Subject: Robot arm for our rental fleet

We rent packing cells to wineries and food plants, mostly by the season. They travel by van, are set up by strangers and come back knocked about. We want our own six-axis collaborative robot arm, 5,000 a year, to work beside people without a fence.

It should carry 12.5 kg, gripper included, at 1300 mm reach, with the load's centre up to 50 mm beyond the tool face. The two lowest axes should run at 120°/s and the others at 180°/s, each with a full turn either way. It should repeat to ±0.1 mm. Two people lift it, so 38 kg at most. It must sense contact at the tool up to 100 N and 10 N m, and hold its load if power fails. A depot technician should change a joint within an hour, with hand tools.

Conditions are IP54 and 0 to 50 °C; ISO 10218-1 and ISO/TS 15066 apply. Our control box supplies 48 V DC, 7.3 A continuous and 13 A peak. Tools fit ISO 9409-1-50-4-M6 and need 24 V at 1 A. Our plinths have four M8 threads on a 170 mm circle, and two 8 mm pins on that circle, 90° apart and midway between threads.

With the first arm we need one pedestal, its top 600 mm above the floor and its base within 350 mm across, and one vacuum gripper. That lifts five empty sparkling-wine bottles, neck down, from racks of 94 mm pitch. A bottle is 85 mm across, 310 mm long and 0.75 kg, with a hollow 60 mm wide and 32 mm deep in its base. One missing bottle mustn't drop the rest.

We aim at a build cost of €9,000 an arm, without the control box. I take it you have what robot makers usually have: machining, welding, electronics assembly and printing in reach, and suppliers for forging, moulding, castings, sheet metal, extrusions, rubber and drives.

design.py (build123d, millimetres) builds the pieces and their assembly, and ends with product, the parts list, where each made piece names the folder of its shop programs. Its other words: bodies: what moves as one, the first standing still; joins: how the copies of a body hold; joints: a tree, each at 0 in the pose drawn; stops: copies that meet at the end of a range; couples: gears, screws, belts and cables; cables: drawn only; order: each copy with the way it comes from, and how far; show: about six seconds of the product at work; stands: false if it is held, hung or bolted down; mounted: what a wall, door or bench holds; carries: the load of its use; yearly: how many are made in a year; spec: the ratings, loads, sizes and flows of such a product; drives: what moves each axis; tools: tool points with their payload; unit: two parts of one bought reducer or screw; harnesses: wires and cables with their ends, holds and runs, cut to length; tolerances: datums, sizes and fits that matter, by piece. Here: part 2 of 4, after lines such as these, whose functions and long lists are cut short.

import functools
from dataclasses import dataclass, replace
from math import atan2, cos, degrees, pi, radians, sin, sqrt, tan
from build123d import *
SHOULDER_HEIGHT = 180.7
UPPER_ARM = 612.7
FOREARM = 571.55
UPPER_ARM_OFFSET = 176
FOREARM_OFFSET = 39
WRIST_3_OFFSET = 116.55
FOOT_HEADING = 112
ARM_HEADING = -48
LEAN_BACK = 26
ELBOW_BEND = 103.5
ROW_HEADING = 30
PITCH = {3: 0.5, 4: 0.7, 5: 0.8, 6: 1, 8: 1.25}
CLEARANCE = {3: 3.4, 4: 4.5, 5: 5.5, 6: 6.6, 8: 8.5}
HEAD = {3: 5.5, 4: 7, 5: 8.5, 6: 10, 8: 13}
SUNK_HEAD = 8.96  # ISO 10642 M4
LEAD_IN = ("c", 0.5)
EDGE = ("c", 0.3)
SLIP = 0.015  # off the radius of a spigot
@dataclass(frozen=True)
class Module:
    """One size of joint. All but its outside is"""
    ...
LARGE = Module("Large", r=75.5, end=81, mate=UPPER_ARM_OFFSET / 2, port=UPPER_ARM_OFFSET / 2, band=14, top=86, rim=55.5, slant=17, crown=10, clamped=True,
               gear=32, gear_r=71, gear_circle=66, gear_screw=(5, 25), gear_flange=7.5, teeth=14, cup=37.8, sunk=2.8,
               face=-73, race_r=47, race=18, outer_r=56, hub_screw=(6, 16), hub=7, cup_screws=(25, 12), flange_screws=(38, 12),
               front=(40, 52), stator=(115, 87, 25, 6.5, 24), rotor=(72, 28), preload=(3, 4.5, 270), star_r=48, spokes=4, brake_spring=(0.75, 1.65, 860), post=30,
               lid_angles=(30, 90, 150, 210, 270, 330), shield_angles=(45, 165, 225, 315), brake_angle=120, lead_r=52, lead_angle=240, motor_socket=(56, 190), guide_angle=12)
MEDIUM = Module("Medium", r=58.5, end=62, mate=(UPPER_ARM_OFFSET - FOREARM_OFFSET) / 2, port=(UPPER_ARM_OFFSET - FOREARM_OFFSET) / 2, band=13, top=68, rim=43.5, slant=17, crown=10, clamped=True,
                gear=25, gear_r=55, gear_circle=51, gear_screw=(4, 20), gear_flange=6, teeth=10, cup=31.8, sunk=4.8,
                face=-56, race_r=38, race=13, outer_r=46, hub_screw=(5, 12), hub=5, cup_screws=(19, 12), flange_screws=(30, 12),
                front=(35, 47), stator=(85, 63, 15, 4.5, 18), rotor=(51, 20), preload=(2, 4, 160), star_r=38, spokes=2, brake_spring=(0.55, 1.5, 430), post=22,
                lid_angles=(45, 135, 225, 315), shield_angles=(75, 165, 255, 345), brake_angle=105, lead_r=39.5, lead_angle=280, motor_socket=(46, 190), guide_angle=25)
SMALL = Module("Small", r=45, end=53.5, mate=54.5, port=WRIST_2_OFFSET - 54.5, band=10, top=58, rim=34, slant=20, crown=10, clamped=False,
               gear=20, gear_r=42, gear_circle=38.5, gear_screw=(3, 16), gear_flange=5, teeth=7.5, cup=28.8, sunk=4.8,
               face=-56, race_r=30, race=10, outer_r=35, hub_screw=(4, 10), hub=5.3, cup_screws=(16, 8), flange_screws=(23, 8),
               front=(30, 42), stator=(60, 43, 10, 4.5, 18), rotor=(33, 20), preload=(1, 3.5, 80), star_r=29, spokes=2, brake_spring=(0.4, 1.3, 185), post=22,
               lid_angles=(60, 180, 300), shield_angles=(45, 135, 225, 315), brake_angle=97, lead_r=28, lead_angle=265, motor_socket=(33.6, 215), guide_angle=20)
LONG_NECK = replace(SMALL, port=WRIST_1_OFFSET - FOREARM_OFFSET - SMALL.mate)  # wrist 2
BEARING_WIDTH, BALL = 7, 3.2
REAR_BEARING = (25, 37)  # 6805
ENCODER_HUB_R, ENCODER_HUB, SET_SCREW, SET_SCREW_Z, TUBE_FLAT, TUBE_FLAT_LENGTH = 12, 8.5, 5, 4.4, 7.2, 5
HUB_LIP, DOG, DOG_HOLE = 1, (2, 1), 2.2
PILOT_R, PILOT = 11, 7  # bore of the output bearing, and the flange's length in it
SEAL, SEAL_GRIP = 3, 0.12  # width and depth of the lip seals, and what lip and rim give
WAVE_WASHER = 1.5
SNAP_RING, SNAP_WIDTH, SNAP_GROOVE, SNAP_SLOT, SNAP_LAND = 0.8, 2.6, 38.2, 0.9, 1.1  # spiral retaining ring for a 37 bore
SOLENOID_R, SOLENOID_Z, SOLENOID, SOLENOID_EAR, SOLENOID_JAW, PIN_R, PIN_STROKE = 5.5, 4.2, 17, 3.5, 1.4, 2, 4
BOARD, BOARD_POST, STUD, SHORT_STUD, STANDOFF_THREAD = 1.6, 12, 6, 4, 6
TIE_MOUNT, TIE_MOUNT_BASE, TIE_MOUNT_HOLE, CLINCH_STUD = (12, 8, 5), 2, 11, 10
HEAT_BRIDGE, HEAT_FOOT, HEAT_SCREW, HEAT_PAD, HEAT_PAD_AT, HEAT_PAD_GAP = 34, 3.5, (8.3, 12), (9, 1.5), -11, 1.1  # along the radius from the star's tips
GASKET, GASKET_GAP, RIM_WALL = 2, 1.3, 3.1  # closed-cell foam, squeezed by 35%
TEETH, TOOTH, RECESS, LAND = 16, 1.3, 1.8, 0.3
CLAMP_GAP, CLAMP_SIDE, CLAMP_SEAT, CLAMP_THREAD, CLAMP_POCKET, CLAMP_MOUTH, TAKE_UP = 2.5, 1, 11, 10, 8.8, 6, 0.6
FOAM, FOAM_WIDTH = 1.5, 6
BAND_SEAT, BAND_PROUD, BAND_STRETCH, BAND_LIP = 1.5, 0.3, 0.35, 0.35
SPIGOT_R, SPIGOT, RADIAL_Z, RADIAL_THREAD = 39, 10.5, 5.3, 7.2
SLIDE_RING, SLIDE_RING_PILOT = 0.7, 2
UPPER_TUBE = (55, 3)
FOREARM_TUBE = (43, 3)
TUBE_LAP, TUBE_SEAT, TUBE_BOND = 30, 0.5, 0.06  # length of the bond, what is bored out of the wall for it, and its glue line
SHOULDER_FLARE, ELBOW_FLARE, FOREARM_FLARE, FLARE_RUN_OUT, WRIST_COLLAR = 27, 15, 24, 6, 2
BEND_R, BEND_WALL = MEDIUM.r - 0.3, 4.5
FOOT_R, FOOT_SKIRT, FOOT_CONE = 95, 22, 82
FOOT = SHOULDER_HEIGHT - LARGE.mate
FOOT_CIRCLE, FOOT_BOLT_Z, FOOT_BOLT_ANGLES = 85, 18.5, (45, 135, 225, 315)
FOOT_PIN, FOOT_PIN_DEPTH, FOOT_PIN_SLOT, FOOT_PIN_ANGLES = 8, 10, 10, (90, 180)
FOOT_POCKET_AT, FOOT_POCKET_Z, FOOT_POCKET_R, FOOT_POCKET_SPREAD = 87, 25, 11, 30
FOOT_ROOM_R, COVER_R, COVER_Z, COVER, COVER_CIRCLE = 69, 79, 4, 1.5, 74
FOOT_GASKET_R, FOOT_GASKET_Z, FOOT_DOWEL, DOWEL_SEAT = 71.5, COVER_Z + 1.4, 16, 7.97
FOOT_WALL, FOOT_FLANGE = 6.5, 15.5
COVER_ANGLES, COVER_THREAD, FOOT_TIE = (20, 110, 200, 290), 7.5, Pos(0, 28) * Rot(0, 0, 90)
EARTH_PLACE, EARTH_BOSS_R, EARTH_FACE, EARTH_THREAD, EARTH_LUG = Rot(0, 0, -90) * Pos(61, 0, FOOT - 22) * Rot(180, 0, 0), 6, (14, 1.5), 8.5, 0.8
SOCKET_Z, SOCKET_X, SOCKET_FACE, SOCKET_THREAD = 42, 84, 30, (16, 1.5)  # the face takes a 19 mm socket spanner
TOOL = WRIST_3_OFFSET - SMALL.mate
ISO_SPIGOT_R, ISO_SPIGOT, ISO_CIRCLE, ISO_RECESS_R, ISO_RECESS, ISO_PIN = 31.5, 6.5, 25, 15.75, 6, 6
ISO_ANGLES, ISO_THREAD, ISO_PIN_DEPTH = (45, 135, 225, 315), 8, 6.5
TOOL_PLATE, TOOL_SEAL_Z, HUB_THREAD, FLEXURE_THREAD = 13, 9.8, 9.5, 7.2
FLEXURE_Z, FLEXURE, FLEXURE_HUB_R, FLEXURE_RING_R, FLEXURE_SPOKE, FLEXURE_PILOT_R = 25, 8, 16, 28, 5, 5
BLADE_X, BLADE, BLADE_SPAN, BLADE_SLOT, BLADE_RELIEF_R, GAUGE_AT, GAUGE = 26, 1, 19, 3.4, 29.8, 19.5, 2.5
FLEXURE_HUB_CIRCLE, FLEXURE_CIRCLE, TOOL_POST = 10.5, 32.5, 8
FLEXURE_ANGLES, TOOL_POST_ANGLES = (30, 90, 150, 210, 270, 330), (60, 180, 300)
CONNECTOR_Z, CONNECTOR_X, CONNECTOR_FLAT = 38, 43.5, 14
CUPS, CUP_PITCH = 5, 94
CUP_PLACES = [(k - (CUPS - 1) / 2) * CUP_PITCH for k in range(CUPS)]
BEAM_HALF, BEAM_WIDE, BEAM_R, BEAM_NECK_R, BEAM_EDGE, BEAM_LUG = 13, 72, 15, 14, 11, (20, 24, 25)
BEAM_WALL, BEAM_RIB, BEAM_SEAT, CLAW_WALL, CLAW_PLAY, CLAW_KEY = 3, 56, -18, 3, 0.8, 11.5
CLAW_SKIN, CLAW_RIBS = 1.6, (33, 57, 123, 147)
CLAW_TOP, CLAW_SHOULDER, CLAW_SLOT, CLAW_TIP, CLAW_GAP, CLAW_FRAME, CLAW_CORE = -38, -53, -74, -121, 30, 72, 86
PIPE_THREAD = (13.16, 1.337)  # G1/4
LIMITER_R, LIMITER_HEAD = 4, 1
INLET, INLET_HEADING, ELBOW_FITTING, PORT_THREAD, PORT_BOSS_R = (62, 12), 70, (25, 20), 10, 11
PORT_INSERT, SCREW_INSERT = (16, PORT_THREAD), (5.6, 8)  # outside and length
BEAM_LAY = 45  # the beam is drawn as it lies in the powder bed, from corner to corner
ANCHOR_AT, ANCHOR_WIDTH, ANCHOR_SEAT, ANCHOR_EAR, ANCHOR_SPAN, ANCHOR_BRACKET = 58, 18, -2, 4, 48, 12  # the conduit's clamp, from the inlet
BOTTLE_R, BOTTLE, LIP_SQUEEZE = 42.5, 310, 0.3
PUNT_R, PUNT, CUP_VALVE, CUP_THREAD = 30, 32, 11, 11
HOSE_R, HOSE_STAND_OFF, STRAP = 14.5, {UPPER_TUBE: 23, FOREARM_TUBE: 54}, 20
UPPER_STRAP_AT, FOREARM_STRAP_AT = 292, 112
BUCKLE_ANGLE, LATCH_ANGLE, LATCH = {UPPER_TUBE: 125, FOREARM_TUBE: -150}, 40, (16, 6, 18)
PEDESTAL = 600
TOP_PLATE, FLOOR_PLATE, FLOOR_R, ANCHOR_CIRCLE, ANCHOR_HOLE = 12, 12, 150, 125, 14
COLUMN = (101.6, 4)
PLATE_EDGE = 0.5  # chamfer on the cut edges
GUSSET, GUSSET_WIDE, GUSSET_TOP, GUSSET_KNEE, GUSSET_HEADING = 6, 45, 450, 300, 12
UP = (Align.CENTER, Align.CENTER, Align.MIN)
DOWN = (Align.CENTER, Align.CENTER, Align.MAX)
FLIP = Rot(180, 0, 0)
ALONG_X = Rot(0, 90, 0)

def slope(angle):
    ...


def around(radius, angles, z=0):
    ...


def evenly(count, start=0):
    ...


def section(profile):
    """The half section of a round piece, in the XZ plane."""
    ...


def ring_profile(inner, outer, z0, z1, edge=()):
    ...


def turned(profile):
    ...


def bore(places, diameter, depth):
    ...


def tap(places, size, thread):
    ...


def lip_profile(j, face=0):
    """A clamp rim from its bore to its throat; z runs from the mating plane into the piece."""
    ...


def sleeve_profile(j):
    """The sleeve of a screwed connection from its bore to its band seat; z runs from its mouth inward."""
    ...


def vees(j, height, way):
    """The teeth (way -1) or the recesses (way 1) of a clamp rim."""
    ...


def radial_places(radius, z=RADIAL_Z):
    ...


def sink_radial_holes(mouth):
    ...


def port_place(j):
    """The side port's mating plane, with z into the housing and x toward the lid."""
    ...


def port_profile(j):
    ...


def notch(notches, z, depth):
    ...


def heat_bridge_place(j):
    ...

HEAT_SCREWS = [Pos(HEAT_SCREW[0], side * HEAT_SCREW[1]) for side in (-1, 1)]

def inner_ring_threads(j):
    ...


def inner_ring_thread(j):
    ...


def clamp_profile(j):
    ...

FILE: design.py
def clamp_screw_places(j, x, outward=0):
    return [Pos(x, side * (j.clamp_screw_r + outward), 0) * ALONG_X for side in (-1, 1)]


def make_clamp_half(j, tapped):
    """One slit ring gives a plain and a tapped half, which stay a pair. The screws take 4 N m, about 5 kN."""
    from_split = [place * FLIP for place in clamp_screw_places(j, CLAMP_GAP / 2)]
    with BuildPart() as half:
        revolve(section(clamp_profile(j)), Axis.Z)
        split(bisect_by=Plane.YZ.offset(CLAMP_GAP / 2))
        if tapped:
            tap(from_split, 5, CLAMP_THREAD)
        else:
            bore(from_split, CLEARANCE[5], CLAMP_SEAT)
            bore([place * FLIP for place in clamp_screw_places(j, CLAMP_SEAT)], CLAMP_POCKET, j.r)
            bore([place * FLIP for place in clamp_screw_places(j, CLAMP_SEAT, CLAMP_MOUTH / 2)], CLAMP_MOUTH, j.r)  # takes off the feather edge where the pocket runs out
    return half.part


def make_clamp_foam(j):
    with BuildPart() as foam:
        Cylinder(j.clamp_r - 0.2, FOAM, align=UP)
        Hole(j.clamp_r - FOAM_WIDTH)
        split(bisect_by=Plane.YZ.offset(CLAMP_GAP / 2))
    return foam.part


def make_seam_band(j):
    """Over a clamp, a lip on each side presses on the end face of the link beside it. At the wrists the band backs on its sleeve's shoulder,
    and one lip reaches over the slide ring to the next barrel. The lip on a turning housing is greased."""
    inner, outer, half = j.clamp_r - BAND_STRETCH, j.r + BAND_PROUD, j.band / 2 - 0.2

    def side(reach):
        return [(outer, half - 0.4), (outer - 0.4, half), (j.clamp_r + 1.1, half), (j.clamp_r + 0.7, j.band / 2 + reach), (j.clamp_r + 0.2, j.band / 2 + reach), (inner, half)]

    back, front = (BAND_LIP, BAND_LIP) if j.clamped else (0, j.mate - j.end + BAND_LIP)
    with BuildPart() as band:
        revolve(section([*side(back), *[(r, -z) for r, z in side(front)[::-1]]]), Axis.Z)
    return band.part


def slide_ring_profile():
    """Sits in the barrel's mouth, under the band's lip; z = 0 is the barrel's end."""
    pilot_r, outer = SMALL.gear_r - 0.2, SMALL.clamp_r - 0.3
    return [(pilot_r - 1.5, -SLIDE_RING), (outer, -SLIDE_RING), (outer, 0), (pilot_r, 0), (pilot_r, SLIDE_RING_PILOT, *EDGE), (pilot_r - 1.5, SLIDE_RING_PILOT)]


def make_slide_ring():
    with BuildPart() as ring:
        revolve(section(slide_ring_profile()), Axis.Z)
    return ring.part


# Links

def tube_seat_r(tube):
    return tube[0] - tube[1] + TUBE_SEAT


def tube_end_profile(j, tube, flare):
    """From the toothed rim over the flare to the spigot that is bonded into the tube."""
    seam, spigot_r = flare + FLARE_RUN_OUT, tube_seat_r(tube) - TUBE_BOND
    hollow_r, shoulder = spigot_r - 4, j.band / 2
    return [*lip_profile(j, LAND), (j.throat_r, shoulder), (j.r, shoulder), (j.r, shoulder + 4, "r", 4), (tube[0], flare, "r", 8), (tube[0], seam), (spigot_r, seam),
            (spigot_r, seam + TUBE_LAP, "c", 1), (hollow_r, seam + TUBE_LAP, "c", 1), (hollow_r, flare + 3), (j.bore_r, shoulder + 5)]


def make_tube_end(j, tube, flare):
    with BuildPart() as end:
        revolve(section(tube_end_profile(j, tube, flare)), Axis.Z)
        add(vees(j, TOOTH, -1))
    return end.part


def wrist_end_profile():
    spigot_r, far = tube_seat_r(FOREARM_TUBE) - TUBE_BOND, -WRIST_COLLAR - TUBE_LAP
    return [(spigot_r - 4, far, "c", 1), (spigot_r, far, "c", 1), (spigot_r, -WRIST_COLLAR), (FOREARM_TUBE[0], -WRIST_COLLAR), (FOREARM_TUBE[0], 0), (SPIGOT_R - SLIP, 0),
            (SPIGOT_R - SLIP, SPIGOT - 0.3, *LEAD_IN), (SPIGOT_R - 8, SPIGOT - 0.3, "c", 1), (SPIGOT_R - 8, 0), (spigot_r - 4, -6)]


def make_wrist_end():
    with BuildPart() as end:
        revolve(section(wrist_end_profile()), Axis.Z)
        bore(radial_places(SPIGOT_R), 4, 10)
    return end.part


def tube_profile(tube, length):
    """Drawn tube, faced and bored at both ends for the spigots."""
    end = [(tube[0] - tube[1], TUBE_LAP + 2), (tube_seat_r(tube), TUBE_LAP + 1), (tube_seat_r(tube), 0, *LEAD_IN), (tube[0], 0)]
    return [*end, *[(r, length - z, *edge) for r, z, *edge in end[::-1]]]


def make_tube(tube, length):
    with BuildPart() as piece:
        revolve(section(tube_profile(tube, length)), Axis.Z)
    return piece.part


BEND_PORTS = (Pos(0, 0, MEDIUM.port) * FLIP, port_place(MEDIUM))


def quarter_torus(radius):
    with BuildPart() as torus:
        with BuildSketch(Plane.XY.offset(MEDIUM.neck)):
            Circle(radius)
        revolve(axis=Axis((MEDIUM.neck, 0, MEDIUM.neck), (0, -1, 0)), revolution_arc=90)
    return torus.part


def bend_room(beyond=0):
    with BuildPart() as room:
        add(quarter_torus(BEND_R - BEND_WALL))
        for port in BEND_PORTS:
            split(bisect_by=Plane(port).offset(MEDIUM.band / 2 + 6))
        with Locations([port * Pos(0, 0, -beyond) for port in BEND_PORTS]):
            Cylinder(MEDIUM.bore_r, beyond + MEDIUM.band, align=UP)
    return room.part


def make_elbow_bend():
    with BuildPart() as bend:
        add(quarter_torus(BEND_R))
        with Locations(*BEND_PORTS):
            add(turned(port_profile(MEDIUM)))
            add(vees(MEDIUM, RECESS, 1), mode=Mode.SUBTRACT)
        add(bend_room(), mode=Mode.SUBTRACT)
    return bend.part


def foot_room():
    """The cast hollow of the foot, round the bosses for the socket and the earth screw"""
    with BuildPart() as room:
        revolve(section([(0, FOOT - 14), (LARGE.r - FOOT_WALL, FOOT - 14, "r", 5), (FOOT_R - FOOT_WALL + 1, FOOT_FLANGE, "r", 4), (0, FOOT_FLANGE)]), Axis.Z)
        extrude(foot_pockets(FOOT_WALL - 1), amount=FOOT, mode=Mode.SUBTRACT)
        bore([Pos(FOOT_R, 0, SOCKET_Z) * ALONG_X], SOCKET_FACE + 8, FOOT_R - SOCKET_X + 9)
        with BuildSketch(Plane(EARTH_PLACE).offset(EARTH_FACE[1])), Locations((EARTH_BOSS_R, 0)):
            SlotCenterToCenter(2 * EARTH_BOSS_R, 2 * EARTH_BOSS_R)
        extrude(amount=-20, mode=Mode.SUBTRACT)
    return room.part


def foot_pockets(grown=0):
    radius = FOOT_POCKET_R + grown
    apex = FOOT_POCKET_AT - radius / sin(radians(FOOT_POCKET_SPREAD))
    with BuildSketch() as pocket:
        Polygon((apex, 0), (apex + 50, -50 * slope(FOOT_POCKET_SPREAD)), (apex + 50, 50 * slope(FOOT_POCKET_SPREAD)), align=None)
        fillet(pocket.vertices().sort_by(Axis.X)[0], radius)
    with BuildSketch() as pockets, Locations(around(0, FOOT_BOLT_ANGLES)):
        add(pocket.sketch)
    return pockets.sketch


def foot_profile():
    j, shoulder = LARGE, FOOT - LARGE.band / 2
    return [(COVER_R, 0, *LEAD_IN), (FOOT_R, 0, "c", 1), (FOOT_R, FOOT_SKIRT, "r", 10), (j.r, FOOT_CONE, "r", 10), (j.r, shoulder), (j.throat_r, shoulder),
            *[(r, FOOT - z) for r, z in lip_profile(j)[::-1]], (j.bore_r, FOOT_FLANGE + 1), (FOOT_ROOM_R, FOOT_FLANGE + 1),
            (FOOT_ROOM_R, FOOT_GASKET_Z), (FOOT_GASKET_R, FOOT_GASKET_Z), (FOOT_GASKET_R, COVER_Z), (COVER_R, COVER_Z)]


def foot_pin_slot():
    """The second pin has a slot that points at the first."""
    first, second = (place.position for place in around(FOOT_CIRCLE, FOOT_PIN_ANGLES))
    with BuildSketch() as slot, Locations(second):
        SlotOverall(FOOT_PIN_SLOT, FOOT_PIN, rotation=degrees(atan2((first - second).Y, (first - second).X)))
    return slot.sketch


def make_foot():
    socket = Pos(SOCKET_X, 0, SOCKET_Z) * ALONG_X
    with BuildPart() as foot:
        revolve(section(foot_profile()), Axis.Z)
        with Locations(Pos(0, 0, FOOT) * FLIP):
            add(vees(LARGE, RECESS, 1), mode=Mode.SUBTRACT)
        add(foot_room(), mode=Mode.SUBTRACT)
        with BuildSketch(Plane.XY.offset(FOOT_POCKET_Z)):
            add(foot_pockets())
        extrude(amount=FOOT, mode=Mode.SUBTRACT)
        bolts = around(FOOT_CIRCLE, FOOT_BOLT_ANGLES, FOOT_POCKET_Z)
        bore(bolts, CLEARANCE[8], FOOT_POCKET_Z)
        bore(bolts, HEAD[8] + 1, FOOT_POCKET_Z - FOOT_BOLT_Z)
        bore([around(FOOT_CIRCLE, FOOT_PIN_ANGLES)[0] * FLIP], FOOT_PIN, FOOT_PIN_DEPTH)
        extrude(foot_pin_slot(), amount=FOOT_PIN_DEPTH, mode=Mode.SUBTRACT)
        tap([place * FLIP for place in around(COVER_CIRCLE, COVER_ANGLES, COVER_Z)], 3, COVER_THREAD)
        bore([EARTH_PLACE * FLIP], *EARTH_FACE)
        tap([EARTH_PLACE], 4, EARTH_THREAD)
        bore([socket * FLIP], SOCKET_FACE, 15)
        bore([socket], SOCKET_THREAD[0], 18)
    return foot.part


def make_foot_cover():
    with BuildPart() as cover:
        Cylinder(COVER_R - 0.6, COVER, align=UP)
        bore(around(COVER_CIRCLE, COVER_ANGLES, COVER), CLEARANCE[3], COVER)
        bore([FOOT_TIE * Pos(0, TIE_MOUNT_HOLE, COVER)], 3, COVER)
    return cover.part


def make_foot_gasket():
    """Seals the cover inside its screws"""
    with BuildPart() as gasket:
        Cylinder(FOOT_GASKET_R - 0.2, GASKET, align=UP)
        Hole(FOOT_ROOM_R - 0.5)
    return gasket.part


def make_panel_socket(thread, behind, flats, nose, pins):
    """A round panel connector: thread behind the panel, hexagon, and coupling nose."""
    with BuildPart() as socket:
        Cylinder(thread / 2, behind, align=DOWN)
        with BuildSketch():
            RegularPolygon(flats / 2, 6, major_radius=False)
        extrude(amount=thread / 4)
        Cylinder(thread / 2, nose, align=UP)
        bore([Pos(0, 0, nose)], 0.75 * thread, nose / 2)
        with Locations(around(thread / 4.5, evenly(pins), nose / 2)):
            Cylinder(thread / 22, nose / 2 - 1, align=UP)
    return socket.part


# Tool flange with force-torque sensor

TOOL_MOUTH = Pos(0, 0, TOOL) * FLIP


def tool_housing_profile():
    j = SMALL
    return [(ISO_SPIGOT_R + 0.5, ISO_SPIGOT, *LEAD_IN), (j.r, ISO_SPIGOT, "c", 3), (j.r, TOOL - j.band), *[(r, TOOL - z, *edge) for r, z, *edge in sleeve_profile(j)[::-1]],
            (j.bore_r, FLEXURE_Z), (BLADE_RELIEF_R, FLEXURE_Z), (BLADE_RELIEF_R, FLEXURE_Z - 0.6), (FLEXURE_RING_R, FLEXURE_Z - 0.6), (FLEXURE_RING_R, TOOL_PLATE + 0.5), (ISO_SPIGOT_R + 0.5, TOOL_PLATE + 0.5)]


def make_tool_housing():
    with BuildPart() as housing:
        revolve(section(tool_housing_profile()), Axis.Z)
        sink_radial_holes(TOOL_MOUTH)
        tap(around(FLEXURE_CIRCLE, FLEXURE_ANGLES, FLEXURE_Z), 4, FLEXURE_THREAD)
        with Locations((CONNECTOR_X, 0, CONNECTOR_Z)):
            Box(5, 40, CONNECTOR_FLAT, align=(Align.MIN, Align.CENTER, Align.CENTER), mode=Mode.SUBTRACT)
        bore([Pos(CONNECTOR_X, 0, CONNECTOR_Z) * ALONG_X], 8, 10)
    return housing.part


def tool_plate_profile():
    groove_r = ISO_SPIGOT_R - 1.1  # O-ring 60 x 2
    return [(0, ISO_RECESS), (ISO_RECESS_R, ISO_RECESS), (ISO_RECESS_R, 0, *LEAD_IN), (ISO_SPIGOT_R, 0, *LEAD_IN), (ISO_SPIGOT_R, TOOL_SEAL_Z - 1.4), (groove_r, TOOL_SEAL_Z - 1.4),
            (groove_r, TOOL_SEAL_Z + 1.4), (ISO_SPIGOT_R, TOOL_SEAL_Z + 1.4), (ISO_SPIGOT_R, TOOL_PLATE, *EDGE), (FLEXURE_HUB_R, TOOL_PLATE, "r", 2), (FLEXURE_HUB_R, FLEXURE_Z, *EDGE),
            (FLEXURE_PILOT_R - SLIP, FLEXURE_Z), (FLEXURE_PILOT_R - SLIP, FLEXURE_Z + 3, *LEAD_IN), (0, FLEXURE_Z + 3)]


def make_tool_flange():
    with BuildPart() as plate:
        revolve(section(tool_plate_profile()), Axis.Z)
        tap([place * FLIP for place in around(ISO_CIRCLE, ISO_ANGLES)], 6, ISO_THREAD)
        bore([Pos(ISO_CIRCLE, 0, 0) * FLIP], ISO_PIN, ISO_PIN_DEPTH)
        tap(around(FLEXURE_HUB_CIRCLE, evenly(6), FLEXURE_Z), 5, HUB_THREAD)
    return plate.part


def flexure_profile():
    return ring_profile(FLEXURE_PILOT_R, SMALL.bore_r - SLIP, 0, FLEXURE, LEAD_IN)


def flexure_windows():
    with BuildSketch() as windows:
        Circle(FLEXURE_RING_R)
        RegularPolygon(BLADE_X, 3, major_radius=False, rotation=180, mode=Mode.INTERSECT)
        Circle(FLEXURE_HUB_R, mode=Mode.SUBTRACT)
        with PolarLocations(FLEXURE_HUB_R, 3):
            Rectangle(FLEXURE_RING_R, FLEXURE_SPOKE, mode=Mode.SUBTRACT)
        fillet(windows.vertices(), 2.2)
    return windows.sketch


def blade_slot():
    with BuildSketch() as slot, Locations((BLADE_X + BLADE + BLADE_SLOT / 2, 0)):
        SlotOverall(BLADE_SPAN, BLADE_SLOT, rotation=90)
    return slot.sketch


def make_sensor_flexure():
    """Three gauged spokes carry the tool. Each ends on a blade that gives along it, so that side forces bend the other two.

    A newton gives 0.8 microstrain sideways and 0.55 along the axis; the wrist's peak of 54 N m gives 2100, and 350 MPa in the root
    """
    with BuildPart() as flexure:
        revolve(section(flexure_profile()), Axis.Z)
        extrude(flexure_windows(), amount=FLEXURE, mode=Mode.SUBTRACT)
        for place in around(0, evenly(3)):
            extrude(place * blade_slot(), amount=FLEXURE, mode=Mode.SUBTRACT)
        bore(around(FLEXURE_HUB_CIRCLE, evenly(6), FLEXURE), CLEARANCE[5], FLEXURE)
        bore(around(FLEXURE_CIRCLE, FLEXURE_ANGLES, FLEXURE), CLEARANCE[4], FLEXURE)
        bore(around(FLEXURE_CIRCLE, TOOL_POST_ANGLES, FLEXURE), 3, FLEXURE)
    return flexure.part


def make_gauge_foil():
    """A tab folds round each spoke, with a gauge on each of its four faces; opposite gauges form a half bridge, which cancels their warming."""
    with BuildPart() as foil:
        with BuildSketch():
            Circle(FLEXURE_HUB_R + 2)
            with PolarLocations(GAUGE_AT, 3):
                Rectangle(GAUGE_AT - FLEXURE_HUB_R, FLEXURE_SPOKE - 1, align=(Align.MAX, Align.CENTER))
            Circle(FLEXURE_HUB_R - 0.5, mode=Mode.SUBTRACT)
        extrude(amount=0.3)
        with Locations(around(GAUGE_AT, evenly(3), -FLEXURE / 2)):
            Box(GAUGE, FLEXURE_SPOKE + 0.6, FLEXURE + 0.6)
            Box(GAUGE, FLEXURE_SPOKE, FLEXURE, mode=Mode.SUBTRACT)
    return foil.part


TOOL_NOTCHES = [(0, 27, 12), (120, 24, 10)]
TOOL_TIE, TOOL_TIE_SLOT, TOOL_TIE_SPAN = Pos(12, -19), (5, 2), 6
TOOL_SOCKETS = {"tube power": ("J1", Pos(-22, -14) * Rot(0, 0, 90)), "tube bus": ("J2", Pos(-16, -24) * Rot(0, 0, 90)),  # side entry, toward -y
                "tool": ("J3", Pos(4, 0) * Rot(0, 0, 90)), "gauges": ("J4", Pos(7, 20) * Rot(0, 0, -90))}


def make_tool_board():
    with BuildPart() as board:
        Cylinder(SMALL.bore_r - 0.5, BOARD, align=UP)
        notch(TOOL_NOTCHES, 0, BOARD)
        bore(around(FLEXURE_CIRCLE, TOOL_POST_ANGLES, BOARD), 3.2, BOARD)
        with BuildSketch(), Locations(TOOL_TIE), GridLocations(0, TOOL_TIE_SPAN, 1, 2):  # the tie goes round the bridge between them
            SlotOverall(*TOOL_TIE_SLOT)
        extrude(amount=BOARD, mode=Mode.SUBTRACT)
    return board.part


def make_tool_seal():
    with BuildPart() as seal:
        Torus(31, 1)
    return seal.part


# Gripper and its hose

INLET_PORT = Pos(*INLET) * Rot(0, 0, INLET_HEADING)
ANCHOR_PLACE, ANCHOR_SCREWS = INLET_PORT * Pos(ANCHOR_AT, 0, ANCHOR_SEAT), around(ANCHOR_SPAN / 2, (90, 270))
CUP_PORTS = [Pos(x, 0, CLAW_TOP) * FLIP for x in CUP_PLACES]


def drafted(places, radius, height, mode=Mode.ADD):
    with Locations(places):
        Cone(radius, radius - height * slope(1), height, align=UP, mode=mode)


def beam_body(inset=0):
    """A lens with round edges, whose ends turn down into the outer necks."""
    end, neck = CUP_PLACES[-1] + BEAM_NECK_R + 4, BEAM_NECK_R + 4
    with BuildPart() as body:
        with BuildSketch(Plane.XY.offset(-BEAM_HALF)) as lens:
            with BuildLine():
                for side in (1, -1):
                    x, y = side * (end - inset), side * (neck - inset)
                    Line((x, -y), (x, y))
                    ThreePointArc((x, y), (0, side * (BEAM_WIDE / 2 - inset)), (-x, y))
            make_face()
            fillet(lens.vertices(), neck - 1 - inset)
        extrude(amount=BEAM_HALF - inset, both=True)
        fillet(body.edges().group_by(Axis.Z)[0] + body.edges().group_by(Axis.Z)[-1], BEAM_EDGE - inset)
    return body.part


def beam_neck(outer):
    """An inner neck flares into the beam; an outer one swells into its end."""
    root = [(BEAM_NECK_R + 3.5, -24, "r", 10), (BEAM_NECK_R + 3.5, -BEAM_HALF)] if outer else [(BEAM_NECK_R, -2 * BEAM_HALF - 1.5, "r", 8), (BEAM_NECK_R + 11, -2 * BEAM_HALF + 2), (BEAM_NECK_R + 11, -BEAM_HALF)]
    return turned([(0, CLAW_TOP), (BEAM_NECK_R + 1, CLAW_TOP), *root, (0, -BEAM_HALF)])


def make_gripper_beam():
    """Sintered in one piece; its hollow leads the vacuum to five necks, and ribs tie its flat faces together."""
    bolts, pin, lug = [place * FLIP for place in around(ISO_CIRCLE, ISO_ANGLES, -2 * BEAM_HALF)], Pos(0, ISO_CIRCLE, 0), Pos(0, 6 - BEAM_WIDE / 2, -BEAM_HALF - 1.5)
    with BuildPart() as nose:
        with Locations(lug):
            Box(*BEAM_LUG)
        fillet(nose.edges(), 3)
        with Locations(lug * Pos(0, -BEAM_LUG[1] / 2, 0)):
            Box(9, 3, 14, mode=Mode.SUBTRACT)
    with BuildPart() as room:
        add(beam_body(BEAM_WALL))
        with Locations([(x + CUP_PITCH / 2, 0, 0) for x in CUP_PLACES[:-1]]):
            Box(BEAM_RIB, BEAM_WALL, 2 * BEAM_HALF, align=DOWN, mode=Mode.SUBTRACT)
        bore(bolts, 12 + 2 * BEAM_WALL, 2 * BEAM_HALF)
        bore([pin], ISO_PIN + 2 * BEAM_WALL, ISO_PIN + BEAM_WALL)
        bore([INLET_PORT], 2 * PORT_BOSS_R, PORT_THREAD + 2)
    with BuildPart() as beam:
        add(beam_body())
        add(nose.part)
        with Locations((CUP_PLACES[0] - BEAM_NECK_R - 7, 0, -BEAM_R - 1)):
            Sphere(BEAM_R, rotation=(0, 90, 0))
        for x in CUP_PLACES:
            with Locations((x, 0, 0)):
                add(beam_neck(abs(x) == CUP_PLACES[-1]))
        with BuildSketch(Plane(ANCHOR_PLACE)) as bracket:
            RectangleRounded(ANCHOR_WIDTH, ANCHOR_SPAN + 12, 4)
            Rectangle(ANCHOR_AT - 8, 30, align=(Align.MAX, Align.CENTER))
        extrude(bracket.sketch, amount=-ANCHOR_BRACKET)
        add(turned(ring_profile(ISO_RECESS_R - BEAM_WALL, ISO_RECESS_R - 0.15, -1, 3, LEAD_IN)))
        add(room.part, mode=Mode.SUBTRACT)
        bore([place * Pos(0, 0, 5) for place in bolts], 12, 2 * BEAM_HALF + BEAM_SEAT + 5)
        bore(bolts, 2 * LIMITER_R + 0.4, 2 * BEAM_HALF)
        bore([pin], ISO_PIN + 0.2, ISO_PIN)
        bore([ANCHOR_PLACE * screw for screw in ANCHOR_SCREWS], SCREW_INSERT[0] + 0.1, SCREW_INSERT[1])
        bore([ANCHOR_PLACE * screw for screw in ANCHOR_SCREWS], CLEARANCE[4], ANCHOR_BRACKET)
        bore([INLET_PORT, *CUP_PORTS], PORT_INSERT[0] + 0.1, PORT_THREAD)
        bore([INLET_PORT], 12, BEAM_HALF)
        bore(CUP_PORTS, 12, -CLAW_TOP - BEAM_HALF)
        bore([Pos(x + CLAW_KEY, 0, CLAW_TOP) * FLIP for x in CUP_PLACES], 3.4, 3)
    with BuildPart() as laid:
        add(beam.part, rotation=(0, 0, BEAM_LAY))
    return laid.part


def make_threaded_insert(size, outside, length):
    with BuildPart() as insert:
        revolve(section(ring_profile(size / 2, outside / 2, -length, 0)), Axis.Z)
    return insert.part


def make_conduit_clamp():
    """Its rib sits in the conduit's corrugation and takes the pull off the hose fitting"""
    high = ELBOW_FITTING[1] - ANCHOR_SEAT
    with BuildPart() as clamp:
        with BuildSketch(Plane.YZ):
            Rectangle(ANCHOR_SPAN + 10, ANCHOR_EAR, align=(Align.CENTER, Align.MIN))
            Rectangle(2 * HOSE_R - 4, high, align=(Align.CENTER, Align.MIN))
            with Locations((0, high)):
                Circle(HOSE_R + 3)
                Circle(HOSE_R - 0.5, mode=Mode.SUBTRACT)
        extrude(amount=ANCHOR_WIDTH / 2, both=True)
        bore([screw * Pos(0, 0, ANCHOR_EAR) for screw in ANCHOR_SCREWS], CLEARANCE[4], ANCHOR_EAR)
    return clamp.part


def make_compression_limiter():
    """Keeps the screw's preload off the plastic"""
    with BuildPart() as sleeve:
        Cylinder(LIMITER_R, -BEAM_SEAT, align=UP)
        Cylinder(LIMITER_R + 1.6, LIMITER_HEAD, align=DOWN)
        Hole(CLEARANCE[6] / 2)
    return sleeve.part


def claw_body(inset=0):
    """A square cap with a raised frame on each side."""
    high = CLAW_SHOULDER - CLAW_TIP - inset
    with BuildPart() as frame:
        with BuildSketch(Plane.XZ.offset(CLAW_CORE / 2 - 6)) as outline:
            with Locations((0, CLAW_TIP)):
                Rectangle(CLAW_FRAME - 2 * inset, high - 1.5, align=(Align.CENTER, Align.MIN))
            fillet(outline.vertices().group_by(Axis.Y)[-1], 12 - inset)
        extrude(amount=(CUP_PITCH - CLAW_CORE) / 2 + 5.7 - inset)
        fillet(frame.faces().sort_by(Axis.Y)[0].edges().sort_by()[1:], 3 - inset)
    with BuildPart() as body:
        with BuildSketch(Plane.XY.offset(CLAW_TIP)):
            RectangleRounded(CLAW_CORE - 2 * inset, CLAW_CORE - 2 * inset, 12 - inset)
        extrude(amount=high)
        fillet(body.edges().group_by(Axis.Z)[-1], 8 - inset)
        with PolarLocations(0, 4):
            add(frame.part)
    return body.part


def make_claw_cup():
    """Four slots leave a claw at each corner; two ribs in each guide the bottle, with play, onto the suction cup, and stop its heel."""
    guide_r, roof = BOTTLE_R + CLAW_PLAY, CLAW_TOP - CLAW_WALL
    with BuildPart() as room:
        add(claw_body(CLAW_SKIN))
        with Locations(around(0, CLAW_RIBS)):
            Box(2 * CUP_PITCH, CLAW_SKIN, -CLAW_TIP, align=DOWN, mode=Mode.SUBTRACT)
    with BuildPart() as cup:
        add(claw_body())
        add(room.part, mode=Mode.SUBTRACT)
        revolve(section([(0, CLAW_TOP), (BEAM_NECK_R + 1, CLAW_TOP), (20, CLAW_TOP - 3, "r", 10), (27, CLAW_SHOULDER + 2, "r", 8), (34, CLAW_SHOULDER - 1), (0, CLAW_SHOULDER - 1)]), Axis.Z)
        revolve(section([(0, roof), (16, roof), (25, CLAW_SHOULDER + 1), (35, CLAW_SHOULDER - 8), (35, CLAW_SLOT), (guide_r, CLAW_SLOT), (guide_r, CLAW_TIP + 12), (guide_r + 5, CLAW_TIP), (0, CLAW_TIP)]), Axis.Z, mode=Mode.SUBTRACT)
        for plane in (Plane.XZ, Plane.YZ):
            with BuildSketch(plane) as slot:
                edge = [(CLAW_GAP / 2 + 11, CLAW_TIP - 1), (CLAW_GAP / 2 + 0.7, CLAW_TIP + 10), (CLAW_GAP / 2 - 0.7, CLAW_SLOT + 1)]
                Polygon(*edge, *[(-x, z) for x, z in edge[::-1]], align=None)
                fillet(slot.vertices().group_by(Axis.Y)[-1], 4)
            extrude(amount=CUP_PITCH, both=True, mode=Mode.SUBTRACT)
        bore([Pos(0, 0, CLAW_TOP)], PIPE_THREAD[0] + 0.5, CLAW_WALL)
        with Locations((CLAW_KEY, 0, CLAW_TOP)):
            Cylinder(1.5, 2.5, align=UP)
    return cup.part


def make_suction_fitting():
    """Its hexagon holds a flow valve, which shuts when no bottle seals the cup."""
    with BuildPart() as fitting:
        Cylinder(PIPE_THREAD[0] / 2, CUP_THREAD, align=UP)
        with BuildSketch():
            RegularPolygon(8.5, 6, major_radius=False)
        extrude(amount=-CUP_VALVE)
        Cylinder(6, CUP_VALVE + 7, align=DOWN)
        Hole(2.25)
    return fitting.part


def make_suction_cup():
    """Drawn shortened, as it grips the wall of the punt"""
    def glass(radius):
        return CLAW_SLOT - CLAW_TOP + CLAW_WALL + CUP_VALVE - PUNT * (1 - radius / PUNT_R) - LIP_SQUEEZE

    bellows = [(6, 0), (9, 0), (9, -7), (23, -13), (14, -19), (25, glass(25) + 1.5), (25, glass(25)), (23.5, glass(23.5)), (22, glass(25) + 1), (11, -19), (19, -13), (6, -8)]
    with BuildPart() as cup:
        revolve(section([(r, z - CUP_VALVE) for r, z in bellows]), Axis.Z)
    return cup.part


def make_hose_fitting():
    reach, high = ELBOW_FITTING
    mouth = Pos(reach, 0, high) * ALONG_X
    with BuildPart() as fitting:
        Cylinder(PIPE_THREAD[0] / 2, 7, align=DOWN)
        with BuildSketch():
            RegularPolygon(8, 6, major_radius=False)
        extrude(amount=5.5)
        Cylinder(5.5, high, align=UP)
        with Locations(mouth):
            Cylinder(6.9, reach + 7, align=DOWN)
        bore([mouth], 6, reach + 4)
        bore([Pos(0, 0, high)], 5.5, high + 7)
    return fitting.part

def make_bottle():
    with BuildPart() as bottle:
        revolve(section([(0, 4 - PUNT), (4 * PUNT_R / PUNT, 4 - PUNT, "r", 6), (PUNT_R, 0, "r", 4), (BOTTLE_R, 0, "r", 4), (BOTTLE_R, -140, "r", 150), (16, -240, "r", 150), (14, 18 - BOTTLE), (17, 16 - BOTTLE), (17, 9 - BOTTLE), (14, 7 - BOTTLE), (14, -BOTTLE, "r", 2),
                         (9, -BOTTLE), (11.5, -240, "r", 150), (BOTTLE_R - 4.5, -140, "r", 150), (BOTTLE_R - 4.5, -6), (PUNT_R + 2, -6), (6, -2 - PUNT), (0, -2 - PUNT)]), Axis.Z)
    return bottle.part


def make_hose_holder(tube):
    """A saddle on the tube with a latched ring for the hose; z runs along the tube."""
    centre = tube[0] + HOSE_STAND_OFF[tube]
    with BuildPart() as holder:
        with BuildSketch():
            Polygon((tube[0] - 8, -24), (centre, -13), (centre, 13), (tube[0] - 8, 24), align=None)
            Circle(tube[0] + 2, mode=Mode.SUBTRACT)
            with Locations((centre, 0)):
                Circle(HOSE_R + 6)
                Circle(HOSE_R, mode=Mode.SUBTRACT)
        extrude(amount=15, both=True)
        with BuildSketch(), Locations(Pos(centre, 0) * Rot(0, 0, LATCH_ANGLE) * Pos(HOSE_R + 4 + LATCH[0] / 2, 0)):
            RectangleRounded(*LATCH[:2], 1.5)
        extrude(amount=LATCH[2] / 2, both=True)
    return holder.part


def make_hose_strap(tube):
    with BuildPart() as strap:
        Cylinder(tube[0] + 2, STRAP)
        with Locations(around(tube[0] + 1, [BUCKLE_ANGLE[tube]])):
            Box(5, 14, STRAP + 6)
            Box(5, 7, STRAP, mode=Mode.SUBTRACT)
        Hole(tube[0])
    return strap.part


# Pedestal

FLOOR_ANCHORS = around(ANCHOR_CIRCLE, evenly(4, 45), FLOOR_PLATE)


def cut_edges(plate):
    return plate.faces().filter_by(Plane.XY).edges()


def make_pedestal_top():
    with BuildPart() as plate:
        Cylinder(FOOT_R, TOP_PLATE, align=UP)
        Hole(20)
        chamfer(cut_edges(plate), PLATE_EDGE)
        bore(around(FOOT_CIRCLE, FOOT_BOLT_ANGLES, TOP_PLATE), 8, TOP_PLATE)
        bore(around(FOOT_CIRCLE, FOOT_PIN_ANGLES, TOP_PLATE), DOWEL_SEAT, FOOT_DOWEL / 2)
    return plate.part


def make_pedestal_column():
    with BuildPart() as column:
        Cylinder(COLUMN[0] / 2, PEDESTAL - TOP_PLATE - FLOOR_PLATE, align=UP)
        Hole(COLUMN[0] / 2 - COLUMN[1])
    return column.part


def make_pedestal_gusset():
    with BuildPart() as gusset:
        with BuildSketch():
            Polygon((0, 0), (GUSSET_WIDE, 0), (GUSSET_WIDE, GUSSET_KNEE), (8, GUSSET_TOP), (0, GUSSET_TOP), align=None)
        extrude(amount=GUSSET)
        chamfer(cut_edges(gusset), PLATE_EDGE)
    return gusset.part


def make_floor_plate():
    """Anchored to the floor"""
    with BuildPart() as plate:
        Cylinder(FLOOR_R, FLOOR_PLATE, align=UP)
        Hole(20)
        chamfer(cut_edges(plate), PLATE_EDGE)
        with Locations(FLOOR_ANCHORS):
            CounterSinkHole(ANCHOR_HOLE / 2, ANCHOR_HOLE / 2 + PLATE_EDGE, counter_sink_angle=90)
    return plate.part


# Fasteners

def hexagon_socket(flats, top, depth):
    with BuildSketch(Plane.XY.offset(top)) as key:
        RegularPolygon(flats / 2, 6, major_radius=False)
    extrude(key.sketch, amount=-depth, mode=Mode.SUBTRACT)


def make_cap_screw(size, length):
    with BuildPart() as screw:
        Cylinder(size / 2, length, align=DOWN)
        Cylinder(HEAD[size] / 2, size, align=UP)
        hexagon_socket({3: 2.5, 8: 6}.get(size, size - 1), size, 0.55 * size)
    return screw.part


def make_sunk_screw():
    with BuildPart() as screw:
        revolve(section([(0, -10), (2, -10), (2, 2 - SUNK_HEAD / 2), (SUNK_HEAD / 2, 0), (0, 0)]), Axis.Z)
        hexagon_socket(2.5, 0, 1.8)
    return screw.part


def make_button_screw(length):
    with BuildPart() as screw:
        revolve(section([(0, -length), (1.5, -length), (1.5, 0), (2.85, 0), (2.85, 0.5), (1.3, 1.65), (0, 1.65)]), Axis.Z)
        hexagon_socket(2, 1.65, 1)
    return screw.part


def make_set_screw():
    with BuildPart() as screw:
        revolve(section([(0, -SET_SCREW), (DOG[0] / 2, -SET_SCREW), (DOG[0] / 2, DOG[1] - SET_SCREW), (1.5, DOG[1] - SET_SCREW, "c", 0.2), (1.5, 0), (0, 0)]), Axis.Z)
        hexagon_socket(1.5, 0, 1.56)
    return screw.part


def make_clinch_stud():
    with BuildPart() as pin:
        revolve(section([(0, 0), (1.5, 0), (1.5, CLINCH_STUD, "c", 0.36), (0, CLINCH_STUD)]), Axis.Z)
    return pin.part


def make_lock_nut():
    with BuildPart() as nut:
        with BuildSketch():
            RegularPolygon(2.75, 6, major_radius=False)
        extrude(amount=2.4)
        with Locations((0, 0, 2.4)):
            Cone(2.6, 2.2, 1.6, align=UP)
        Hole(1.5)
    return nut.part


def stud(length):
    """The standoffs in the end shield have a stud shorter than its thickness."""
    return SHORT_STUD if length == BOARD_POST else STUD


def make_standoff(length):
    with BuildPart() as standoff:
        with BuildSketch():
            RegularPolygon(2.75, 6, major_radius=False, rotation=30)
        extrude(amount=length)
        Cylinder(1.5, stud(length), align=DOWN)
        bore([Pos(0, 0, length)], 3, STANDOFF_THREAD)
    return standoff.part


def make_dowel(diameter, length):
    with BuildPart() as pin:
        Cylinder(diameter / 2, length, align=UP)
        chamfer(pin.edges().filter_by(GeomType.CIRCLE), diameter / 10)
    return pin.part


# Where the modules and links stand

FOOT_PLACE = Pos(0, 0, PEDESTAL) * Rot(0, 0, FOOT_HEADING)
BASE_OUT = FOOT_PLACE * Pos(0, 0, SHOULDER_HEIGHT)
BASE = BASE_OUT * Rot(0, 0, ARM_HEADING - 90 - FOOT_HEADING)
SHOULDER_OUT = BASE * port_place(LARGE) * FLIP * Pos(0, 0, LARGE.mate)
SHOULDER = SHOULDER_OUT * Rot(0, 0, LEAN_BACK)
ELBOW = SHOULDER * Pos(UPPER_ARM, 0, 0) * Rot(0, 0, 180)
ELBOW_OUT = ELBOW * Rot(0, 0, 180 - ELBOW_BEND)
BEND = ELBOW_OUT * Pos(0, 0, FOREARM_OFFSET - UPPER_ARM_OFFSET)
WRIST_1 = BEND * Pos(FOREARM, 0, 0) * Rot(0, 180, 0)
WRIST_1_OUT = WRIST_1 * Rot(0, 0, 90 + LEAN_BACK - ELBOW_BEND)
WRIST_2 = WRIST_1_OUT * Pos(0, 0, -SMALL.mate) * FLIP * port_place(LONG_NECK).inverse()
WRIST_2_OUT = WRIST_2 * Rot(0, 0, -90)
WRIST_3 = WRIST_2_OUT * Pos(0, 0, -SMALL.mate) * FLIP * port_place(SMALL).inverse()
WRIST_3_OUT = WRIST_3 * Rot(0, 0, ROW_HEADING - ARM_HEADING - 90)
TOOL_FACE = WRIST_3_OUT * Pos(0, 0, -WRIST_3_OFFSET)
GRIPPER = TOOL_FACE * Rot(0, 0, -90)
UPPER_STRAP = SHOULDER * Pos(UPPER_STRAP_AT, 0, 0) * ALONG_X * Rot(0, 0, 90)
FOREARM_STRAP = BEND * Pos(FOREARM_STRAP_AT, 0, 0) * ALONG_X * Rot(0, 0, 86) * FLIP


@dataclass(frozen=True)
class Drive:
    """One axis: its module, where housing and output stand, and the links that these belong to."""

    name: str
    module: Module
    place: Location
    output: Location
    housing_link: str
    output_link: str
    travel: tuple = (-360, 360)


LINKS = ("stand", "shoulder link", "upper arm", "forearm", "wrist 1 link", "wrist 2 link", "tool link")
DRIVES = (Drive("base", LARGE, BASE, BASE_OUT, LINKS[1], LINKS[0]),
          Drive("shoulder", LARGE, SHOULDER, SHOULDER_OUT, LINKS[2], LINKS[1]),
          Drive("elbow", MEDIUM, ELBOW, ELBOW_OUT, LINKS[2], LINKS[3]),
          Drive("wrist 1", SMALL, WRIST_1, WRIST_1_OUT, LINKS[3], LINKS[4]),
          Drive("wrist 2", LONG_NECK, WRIST_2, WRIST_2_OUT, LINKS[4], LINKS[5]),
          Drive("wrist 3", SMALL, WRIST_3, WRIST_3_OUT, LINKS[5], LINKS[6]))
RATIO = 100
# The gear maker builds reducer and output bearing to this arm's drawing, with a wide flange and a hollow cam. Teeth, cup and cam bearing,
# which set the rating, are those of its high-torque cup sets. Their limits in N m: lasting, repeated, and in an emergency stop.
GEAR_LIMITS = {"Large": (281, 433, 841), "Medium": (140, 204, 369), "Small": (64, 107, 191)}
# Rated: the lesser of motor x ratio x 0.75 and the gear's lasting limit. Peak: the controller's limit.
RATINGS = {"Large": dict(rated=281, peak=330, speed=120), "Medium": dict(rated=138, peak=150, speed=180), "Small": dict(rated=37, peak=54, speed=180)}
MOTORS = {"Large": "4.3 N m, 48 V, 2000 rpm", "Medium": "1.85 N m, 48 V, 3000 rpm", "Small": "0.5 N m, 48 V, 4000 rpm"}


def point(place, *local):
    return [round(v, 4) for v in (place * Pos(*local or (0, 0, 0))).position]


def way(place, *local):
    return [round(v, 7) for v in (place * Pos(*local or (0, 0, 1))).position - place.position]


# The pieces

GREY, BLUE, IVORY, BRIGHT = "#666867 paint", "#8dbbd6 plastic", "#f1eee4 plastic", "aluminium"
# The castings are solution treated and aged to T6 before they are machined; that is no step of its own here
CAST, WROUGHT, STRONG, STAINLESS = "aluminium A356", "aluminium 6061-T6", "aluminium 7075-T6", "stainless steel 304"
PIECES = {}


def made(name, material, finish, **more):
    PIECES[name] = {"folder": name.lower().replace(" ", "_"), "material": material, "finish": finish, **more}


def bought(name, sold_as, material, finish, **more):
    PIECES[name] = {"bought": sold_as, "material": material, "finish": finish, **more}


def thread(place, size, length, male=False, pitch=None):
    return {"male": male, "d": size, "pitch": pitch or PITCH[size], "from": point(place), "to": point(place, 0, 0, -length)}


def cap_screw(size, length, lock="thread lock"):
    name = f"Cap screw M{size}x{length}, {lock}"
    PIECES[name] = {"bought": f"ISO4762 M{size}x{length}"}
    return name


def standoff(length):
    name = f"Standoff M3x{length}"
    bought(name, f"male-female hexagon standoff M3 x {length} + {stud(length)}, 5.5 across flats, brass", "brass", "nickel", grams=round(0.22 * length, 1),
           threads=[thread(Pos(), 3, stud(length), male=True), thread(Pos(0, 0, length), 3, STANDOFF_THREAD)])
    return name


# Grams of the outer ring, inner ring, circular spline, flexspline, wave generator, stator, windings and rotor
UNIT_GRAMS = {"Large": (1010, 830, 695, 185, 335, 600, 350, 300), "Medium": (515, 305, 330, 85, 145, 190, 135, 110), "Small": (245, 125, 150, 58, 65, 70, 55, 40)}


def list_module_pieces(j):
    n, grams = j.name, iter(UNIT_GRAMS[j.name])
    made(f"{n} housing", CAST, GREY)
    made(f"{n} lid", "ASA", BLUE)
    made(f"{n} lid gasket", "foam", "dark grey foam")
    made(f"{n} seam band", "rubber NBR", "black rubber")
    made(f"{n} output flange", STRONG, BRIGHT)
    made(f"{n} centre tube", WROUGHT, BRIGHT)
    made(f"{n} motor shaft", STRONG, BRIGHT)
    made(f"{n} end shield", WROUGHT, BRIGHT)
    made(f"{n} brake star", "spring steel", "blackened steel")
    made(f"{n} drive board", "FR4", "green")
    made(f"{n} wire guide", "PA6", "black plastic")
    if j.clamped:
        made(f"{n} plain clamp half", STRONG, BRIGHT)
        made(f"{n} tapped clamp half", STRONG, BRIGHT)
        made(f"{n} clamp foam", "foam", "dark grey foam")
    roller = f"crossed roller output bearing in a flanged gear case, special to drawing, {2 * PILOT_R} x {2 * j.gear_r} x {j.seat - j.gear_flange - j.face:g}"
    reducer = f"strain wave reducer, special to drawing, flange {2 * j.gear_r}, on the teeth and {j.cup} cup of high-torque size {j.gear}, {RATIO} to 1, {GEAR_LIMITS[n][0]} N m"
    bought(f"{n} output bearing outer ring", roller, "bearing steel", "ground steel", grams=next(grams))
    bought(f"{n} output bearing inner ring", roller, "bearing steel", "ground steel", grams=next(grams),
           threads=[thread(place, j.hub_screw[0], inner_ring_thread(j)) for place in inner_ring_threads(j)])
    for part, finish in (("circular spline", "grey steel"), ("flexspline", "bright steel"), ("wave generator", "blackened steel")):
        bought(f"{n} {part}", reducer, "alloy steel", finish, grams=next(grams))
    for part, material, finish in (("stator", "laminated silicon steel", "steel"), ("stator windings", "copper, potted", "copper"), ("rotor", "steel ring with neodymium magnets", "nickel")):
        bought(f"{n} {part}", f"frameless torque motor {j.stator[0]} x {j.stator[2]}, bore {j.rotor[0]}, {MOTORS[n]}", material, finish, grams=next(grams))
    for part, share in (("inner", 0.3), ("outer", 0.55)):
        bought(f"{n} front bearing {part} ring", f"thin section ball bearing {j.front[0]} x {j.front[1]} x {BEARING_WIDTH}, sealed 2RS, C3", "bearing steel", "ground steel", grams=round(share * j.front[0]))
    washer = f"nested wave spring washer for a {j.front[1]} bore, {j.preload[0]} x 0.4, free height {j.preload[1]}, {j.preload[2]} N at {WAVE_WASHER}"
    bought(f"{n} wave washer", washer, "spring steel", "steel", grams=j.preload[0], flexible=True)
    bought(f"{n} disc spring", "disc spring 32 x 25.4 x {}, free height {}, {} N".format(*j.brake_spring), "spring steel", "blackened steel", grams=round(2.4 * j.brake_spring[0], 1))
    bought(f"{n} output seal", f"rotary shaft seal {2 * j.race_r} x {2 * (j.race_r + SEAL)} x {SEAL}, nbr", "rubber NBR", "black rubber", grams=round(j.race_r / 10))


for size in (LARGE, MEDIUM, SMALL):
    list_module_pieces(size)
made("Long neck housing", CAST, GREY)
made("Elbow bend", CAST, GREY)
made("Foot", CAST, BRIGHT)
made("Foot cover", "aluminium 5052-H32", BRIGHT)
made("Foot gasket", "foam", "dark grey foam")
for name in ("Upper arm tube", "Forearm tube", "Upper arm shoulder end", "Upper arm elbow end", "Forearm elbow end", "Forearm wrist end", "Tool housing"):
    made(name, WROUGHT, BRIGHT)
made("Tool flange", STRONG, BRIGHT)
made("Sensor flexure", STRONG, BRIGHT)
made("Tool board", "FR4", "green")
made("Encoder hub", WROUGHT, BRIGHT)
made("Encoder carrier", WROUGHT, BRIGHT)
made("Heat bridge", "aluminium 6063-T6", BRIGHT)
made("Friction collar", "sintered bronze", "bronze")
made("Friction washer", "phosphor bronze", "bronze")
made("Slide ring", "PTFE", "white plastic")
made("Gripper beam", "PA12", IVORY)
made("Claw cup", "PA12", IVORY)
for name in ("Pedestal top", "Pedestal column", "Pedestal gusset", "Floor plate"):
    made(name, STAINLESS, "polished stainless steel")
PIECES["Rear bearing inner ring"] = PIECES["Rear bearing outer ring"] = {"bought": "BEARING 6805"}
PIECES["Countersunk screw M4x10, thread lock"] = {"bought": "ISO10642 M4x10"}
PIECES["Button screw M3x6, nylon patch"] = {"bought": "ISO7380 M3x6"}
PIECES["Button screw M3x8, nylon patch"] = {"bought": "ISO7380 M3x8"}
PIECES["Foot dowel"] = {"bought": f"ISO2338 {FOOT_PIN}x{FOOT_DOWEL}"}
PIECES["Tool dowel"] = {"bought": "ISO2338 6x12"}
PIECES["Tool seal"] = {"bought": "ORING 60x2"}
PIECES["Clinch stud"] = {"bought": f"STUD M3x{CLINCH_STUD}"}
PIECES["Lock nut M3"] = {"bought": "ISO10511 M3"}
PIECES["Earth screw M4x8, nylon patch"] = {"bought": "ISO4762 M4x8"}
bought("Set screw M3x5, thread lock", f"set screw with dog point ISO 4028 M3 x {SET_SCREW}", "alloy steel", "blackened steel", grams=0.2, threads=[thread(Pos(), 3, SET_SCREW - DOG[1], male=True)])
bought("Brake circlip", "shaft circlip DIN 471 25 x 1.2, groove 23.9 x 1.3", "spring steel", "blackened steel", grams=1.8, flexible=True)
bought("Bearing snap ring", f"spiral retaining ring for a {REAR_BEARING[1]} bore, {SNAP_RING} thick, groove {SNAP_GROOVE} x {SNAP_SLOT}", "spring steel", "steel", grams=1.8, flexible=True)
for part, grams in (("inner", 1.2), ("outer", 2.2)):
    bought(f"Tube bearing {part} ring", "thin section ball bearing 6702, 15 x 21 x 4, shielded ZZ", "bearing steel", "ground steel", grams=grams)
bought("Thermal pad", f"thermal gap pad {HEAT_BRIDGE} x {HEAT_PAD[0]} x {HEAT_PAD[1]}, 5 W/m K, insulating, self-adhesive", "silicone rubber", "grey rubber", grams=1.4)
bought("Tie mount", "cable tie saddle 12 x 8 with a lug for M3", "PA6", "black plastic", grams=0.7)
bought("Tube seal", "rotary shaft seal 15 x 21 x 3, nbr", "rubber NBR", "black rubber", grams=1.4)
for name in ("Motor encoder ring", "Output encoder ring"):
    bought(name, "magnetic encoder ring 19 x 34, axial, absolute, for iC-MU150: 32 pole pairs on 30.56, nonius track of 31 on 23.36", "steel with bonded ferrite", "black plastic", grams=5)
SOLENOID_UNIT = f"pin brake solenoid on a forked foot, 12 V, 2 W, continuous duty, stroke {PIN_STROKE}, spring applied"
bought("Brake solenoid", SOLENOID_UNIT, "zinc steel", "zinc steel", grams=16)
bought("Brake pin", SOLENOID_UNIT, "hardened steel", "steel", grams=2)
bought("Base socket", "circular connector M16, 4 pins and earth, panel, 63 V, 16 A, IP67", "brass", "nickel", grams=35, threads=[thread(Pos(), SOCKET_THREAD[0], 16, True, SOCKET_THREAD[1])])
bought("Tool connector", "circular connector M8 A, 8 pins, panel, front mount, 30 V, 2 A", "brass", "nickel", grams=5, threads=[thread(Pos(), 8, 6, True, 1)])
bought("Strain gauge foil", "strain gauge foil, six half bridges of 1000 ohm and a matched seventh, unstrained, that completes them, with leads", "polyimide", "#c8862a plastic", grams=0.4, flexible=True)
SUCTION_UNIT = "bellows suction cup 50 mm, 1.5 folds, silicone, G1/4 male with sealing coat, 66 N, with flow check valve (shuts at 30 l/min, then leaks 4)"
bought("Suction cup fitting", SUCTION_UNIT, "brass", "nickel", grams=34, threads=[thread(FLIP, PIPE_THREAD[0], CUP_THREAD, True, PIPE_THREAD[1])])
bought("Suction cup", SUCTION_UNIT, "silicone rubber", "translucent white", grams=11)
bought("Hose fitting", "push-in pneumatic swivel elbow G1/4 with sealing coat, 8 mm tube, for vacuum", "brass", "nickel", grams=23, threads=[thread(Pos(), PIPE_THREAD[0], 7, True, PIPE_THREAD[1])])
bought("Threaded insert for pipe", "threaded insert G1/4 for plastics, knurled, 16 x 10", "brass", "brass", grams=6.5, threads=[thread(Pos(), PIPE_THREAD[0], PORT_THREAD, pitch=PIPE_THREAD[1])])
bought("Threaded insert M4", "threaded insert M4 for plastics, knurled, 5.6 x 8", "brass", "brass", grams=1, threads=[thread(Pos(), 4, SCREW_INSERT[1])])
bought("Conduit clamp", "conduit clamp with strain relief rib, for corrugated conduit 28 across, two M4", "PA6", "black plastic", grams=13)
bought("Compression limiter", "headed compression limiter for M6, 8 x 18", "zinc steel", "zinc steel", grams=2.8)
bought("Bottle", "sparkling wine bottle 0.75 l, empty", "glass", "#16280c paint", grams=750, prop=True)
for name, tube in (("Upper arm", UPPER_TUBE), ("Forearm", FOREARM_TUBE)):
    clip = f"conduit clip {2 * HOSE_R:g} with hook-and-loop strap for a {2 * tube[0]} mm arm"
    bought(f"{name} hose clip", clip, "PA6", "black plastic", grams=35)
    bought(f"{name} hose strap", clip, "fabric", "black fabric", grams=15)


# The copies, in the order of assembly

PLACES, BODIES, JOINS, FITTED = {}, {link: [] for link in LINKS}, [], {}


def copy(name, place, body):
    PLACES.setdefault(name, []).append(place)
    BODIES.setdefault(body, []).append(f"{name}-{len(PLACES[name])}")
    return BODIES[body][-1]


def put(copies, side=None, travel=None):
    step = {"put": [copies] if isinstance(copies, str) else list(copies)}
    return {**step, "from": side, "travel": travel} if side else step


def fasten(name, places, body, travel=40):
    """Parallel screws, each place with its z out of the work."""
    return put([copy(name, place, body) for place in places], way(places[0]), travel)


def group(name, steps, side, travel):
    return [{"group": name, "steps": steps}, put(f"@{name}", side, travel)]


def fit_heat_bridge(d):
    place, body = d.place * heat_bridge_place(d.module), d.housing_link
    bridge, pad = copy("Heat bridge", place, body), copy("Thermal pad", place * Pos(HEAT_PAD_AT, 0, BOARD_POST - HEAT_PAD[1]), body)
    JOINS.append([pad, bridge, "glue"])
    return [put(bridge, way(place), 70), fasten(cap_screw(3, 8), [place * screw * Pos(0, 0, HEAT_FOOT) for screw in HEAT_SCREWS], body, 70), put(pad, way(place), 70)]
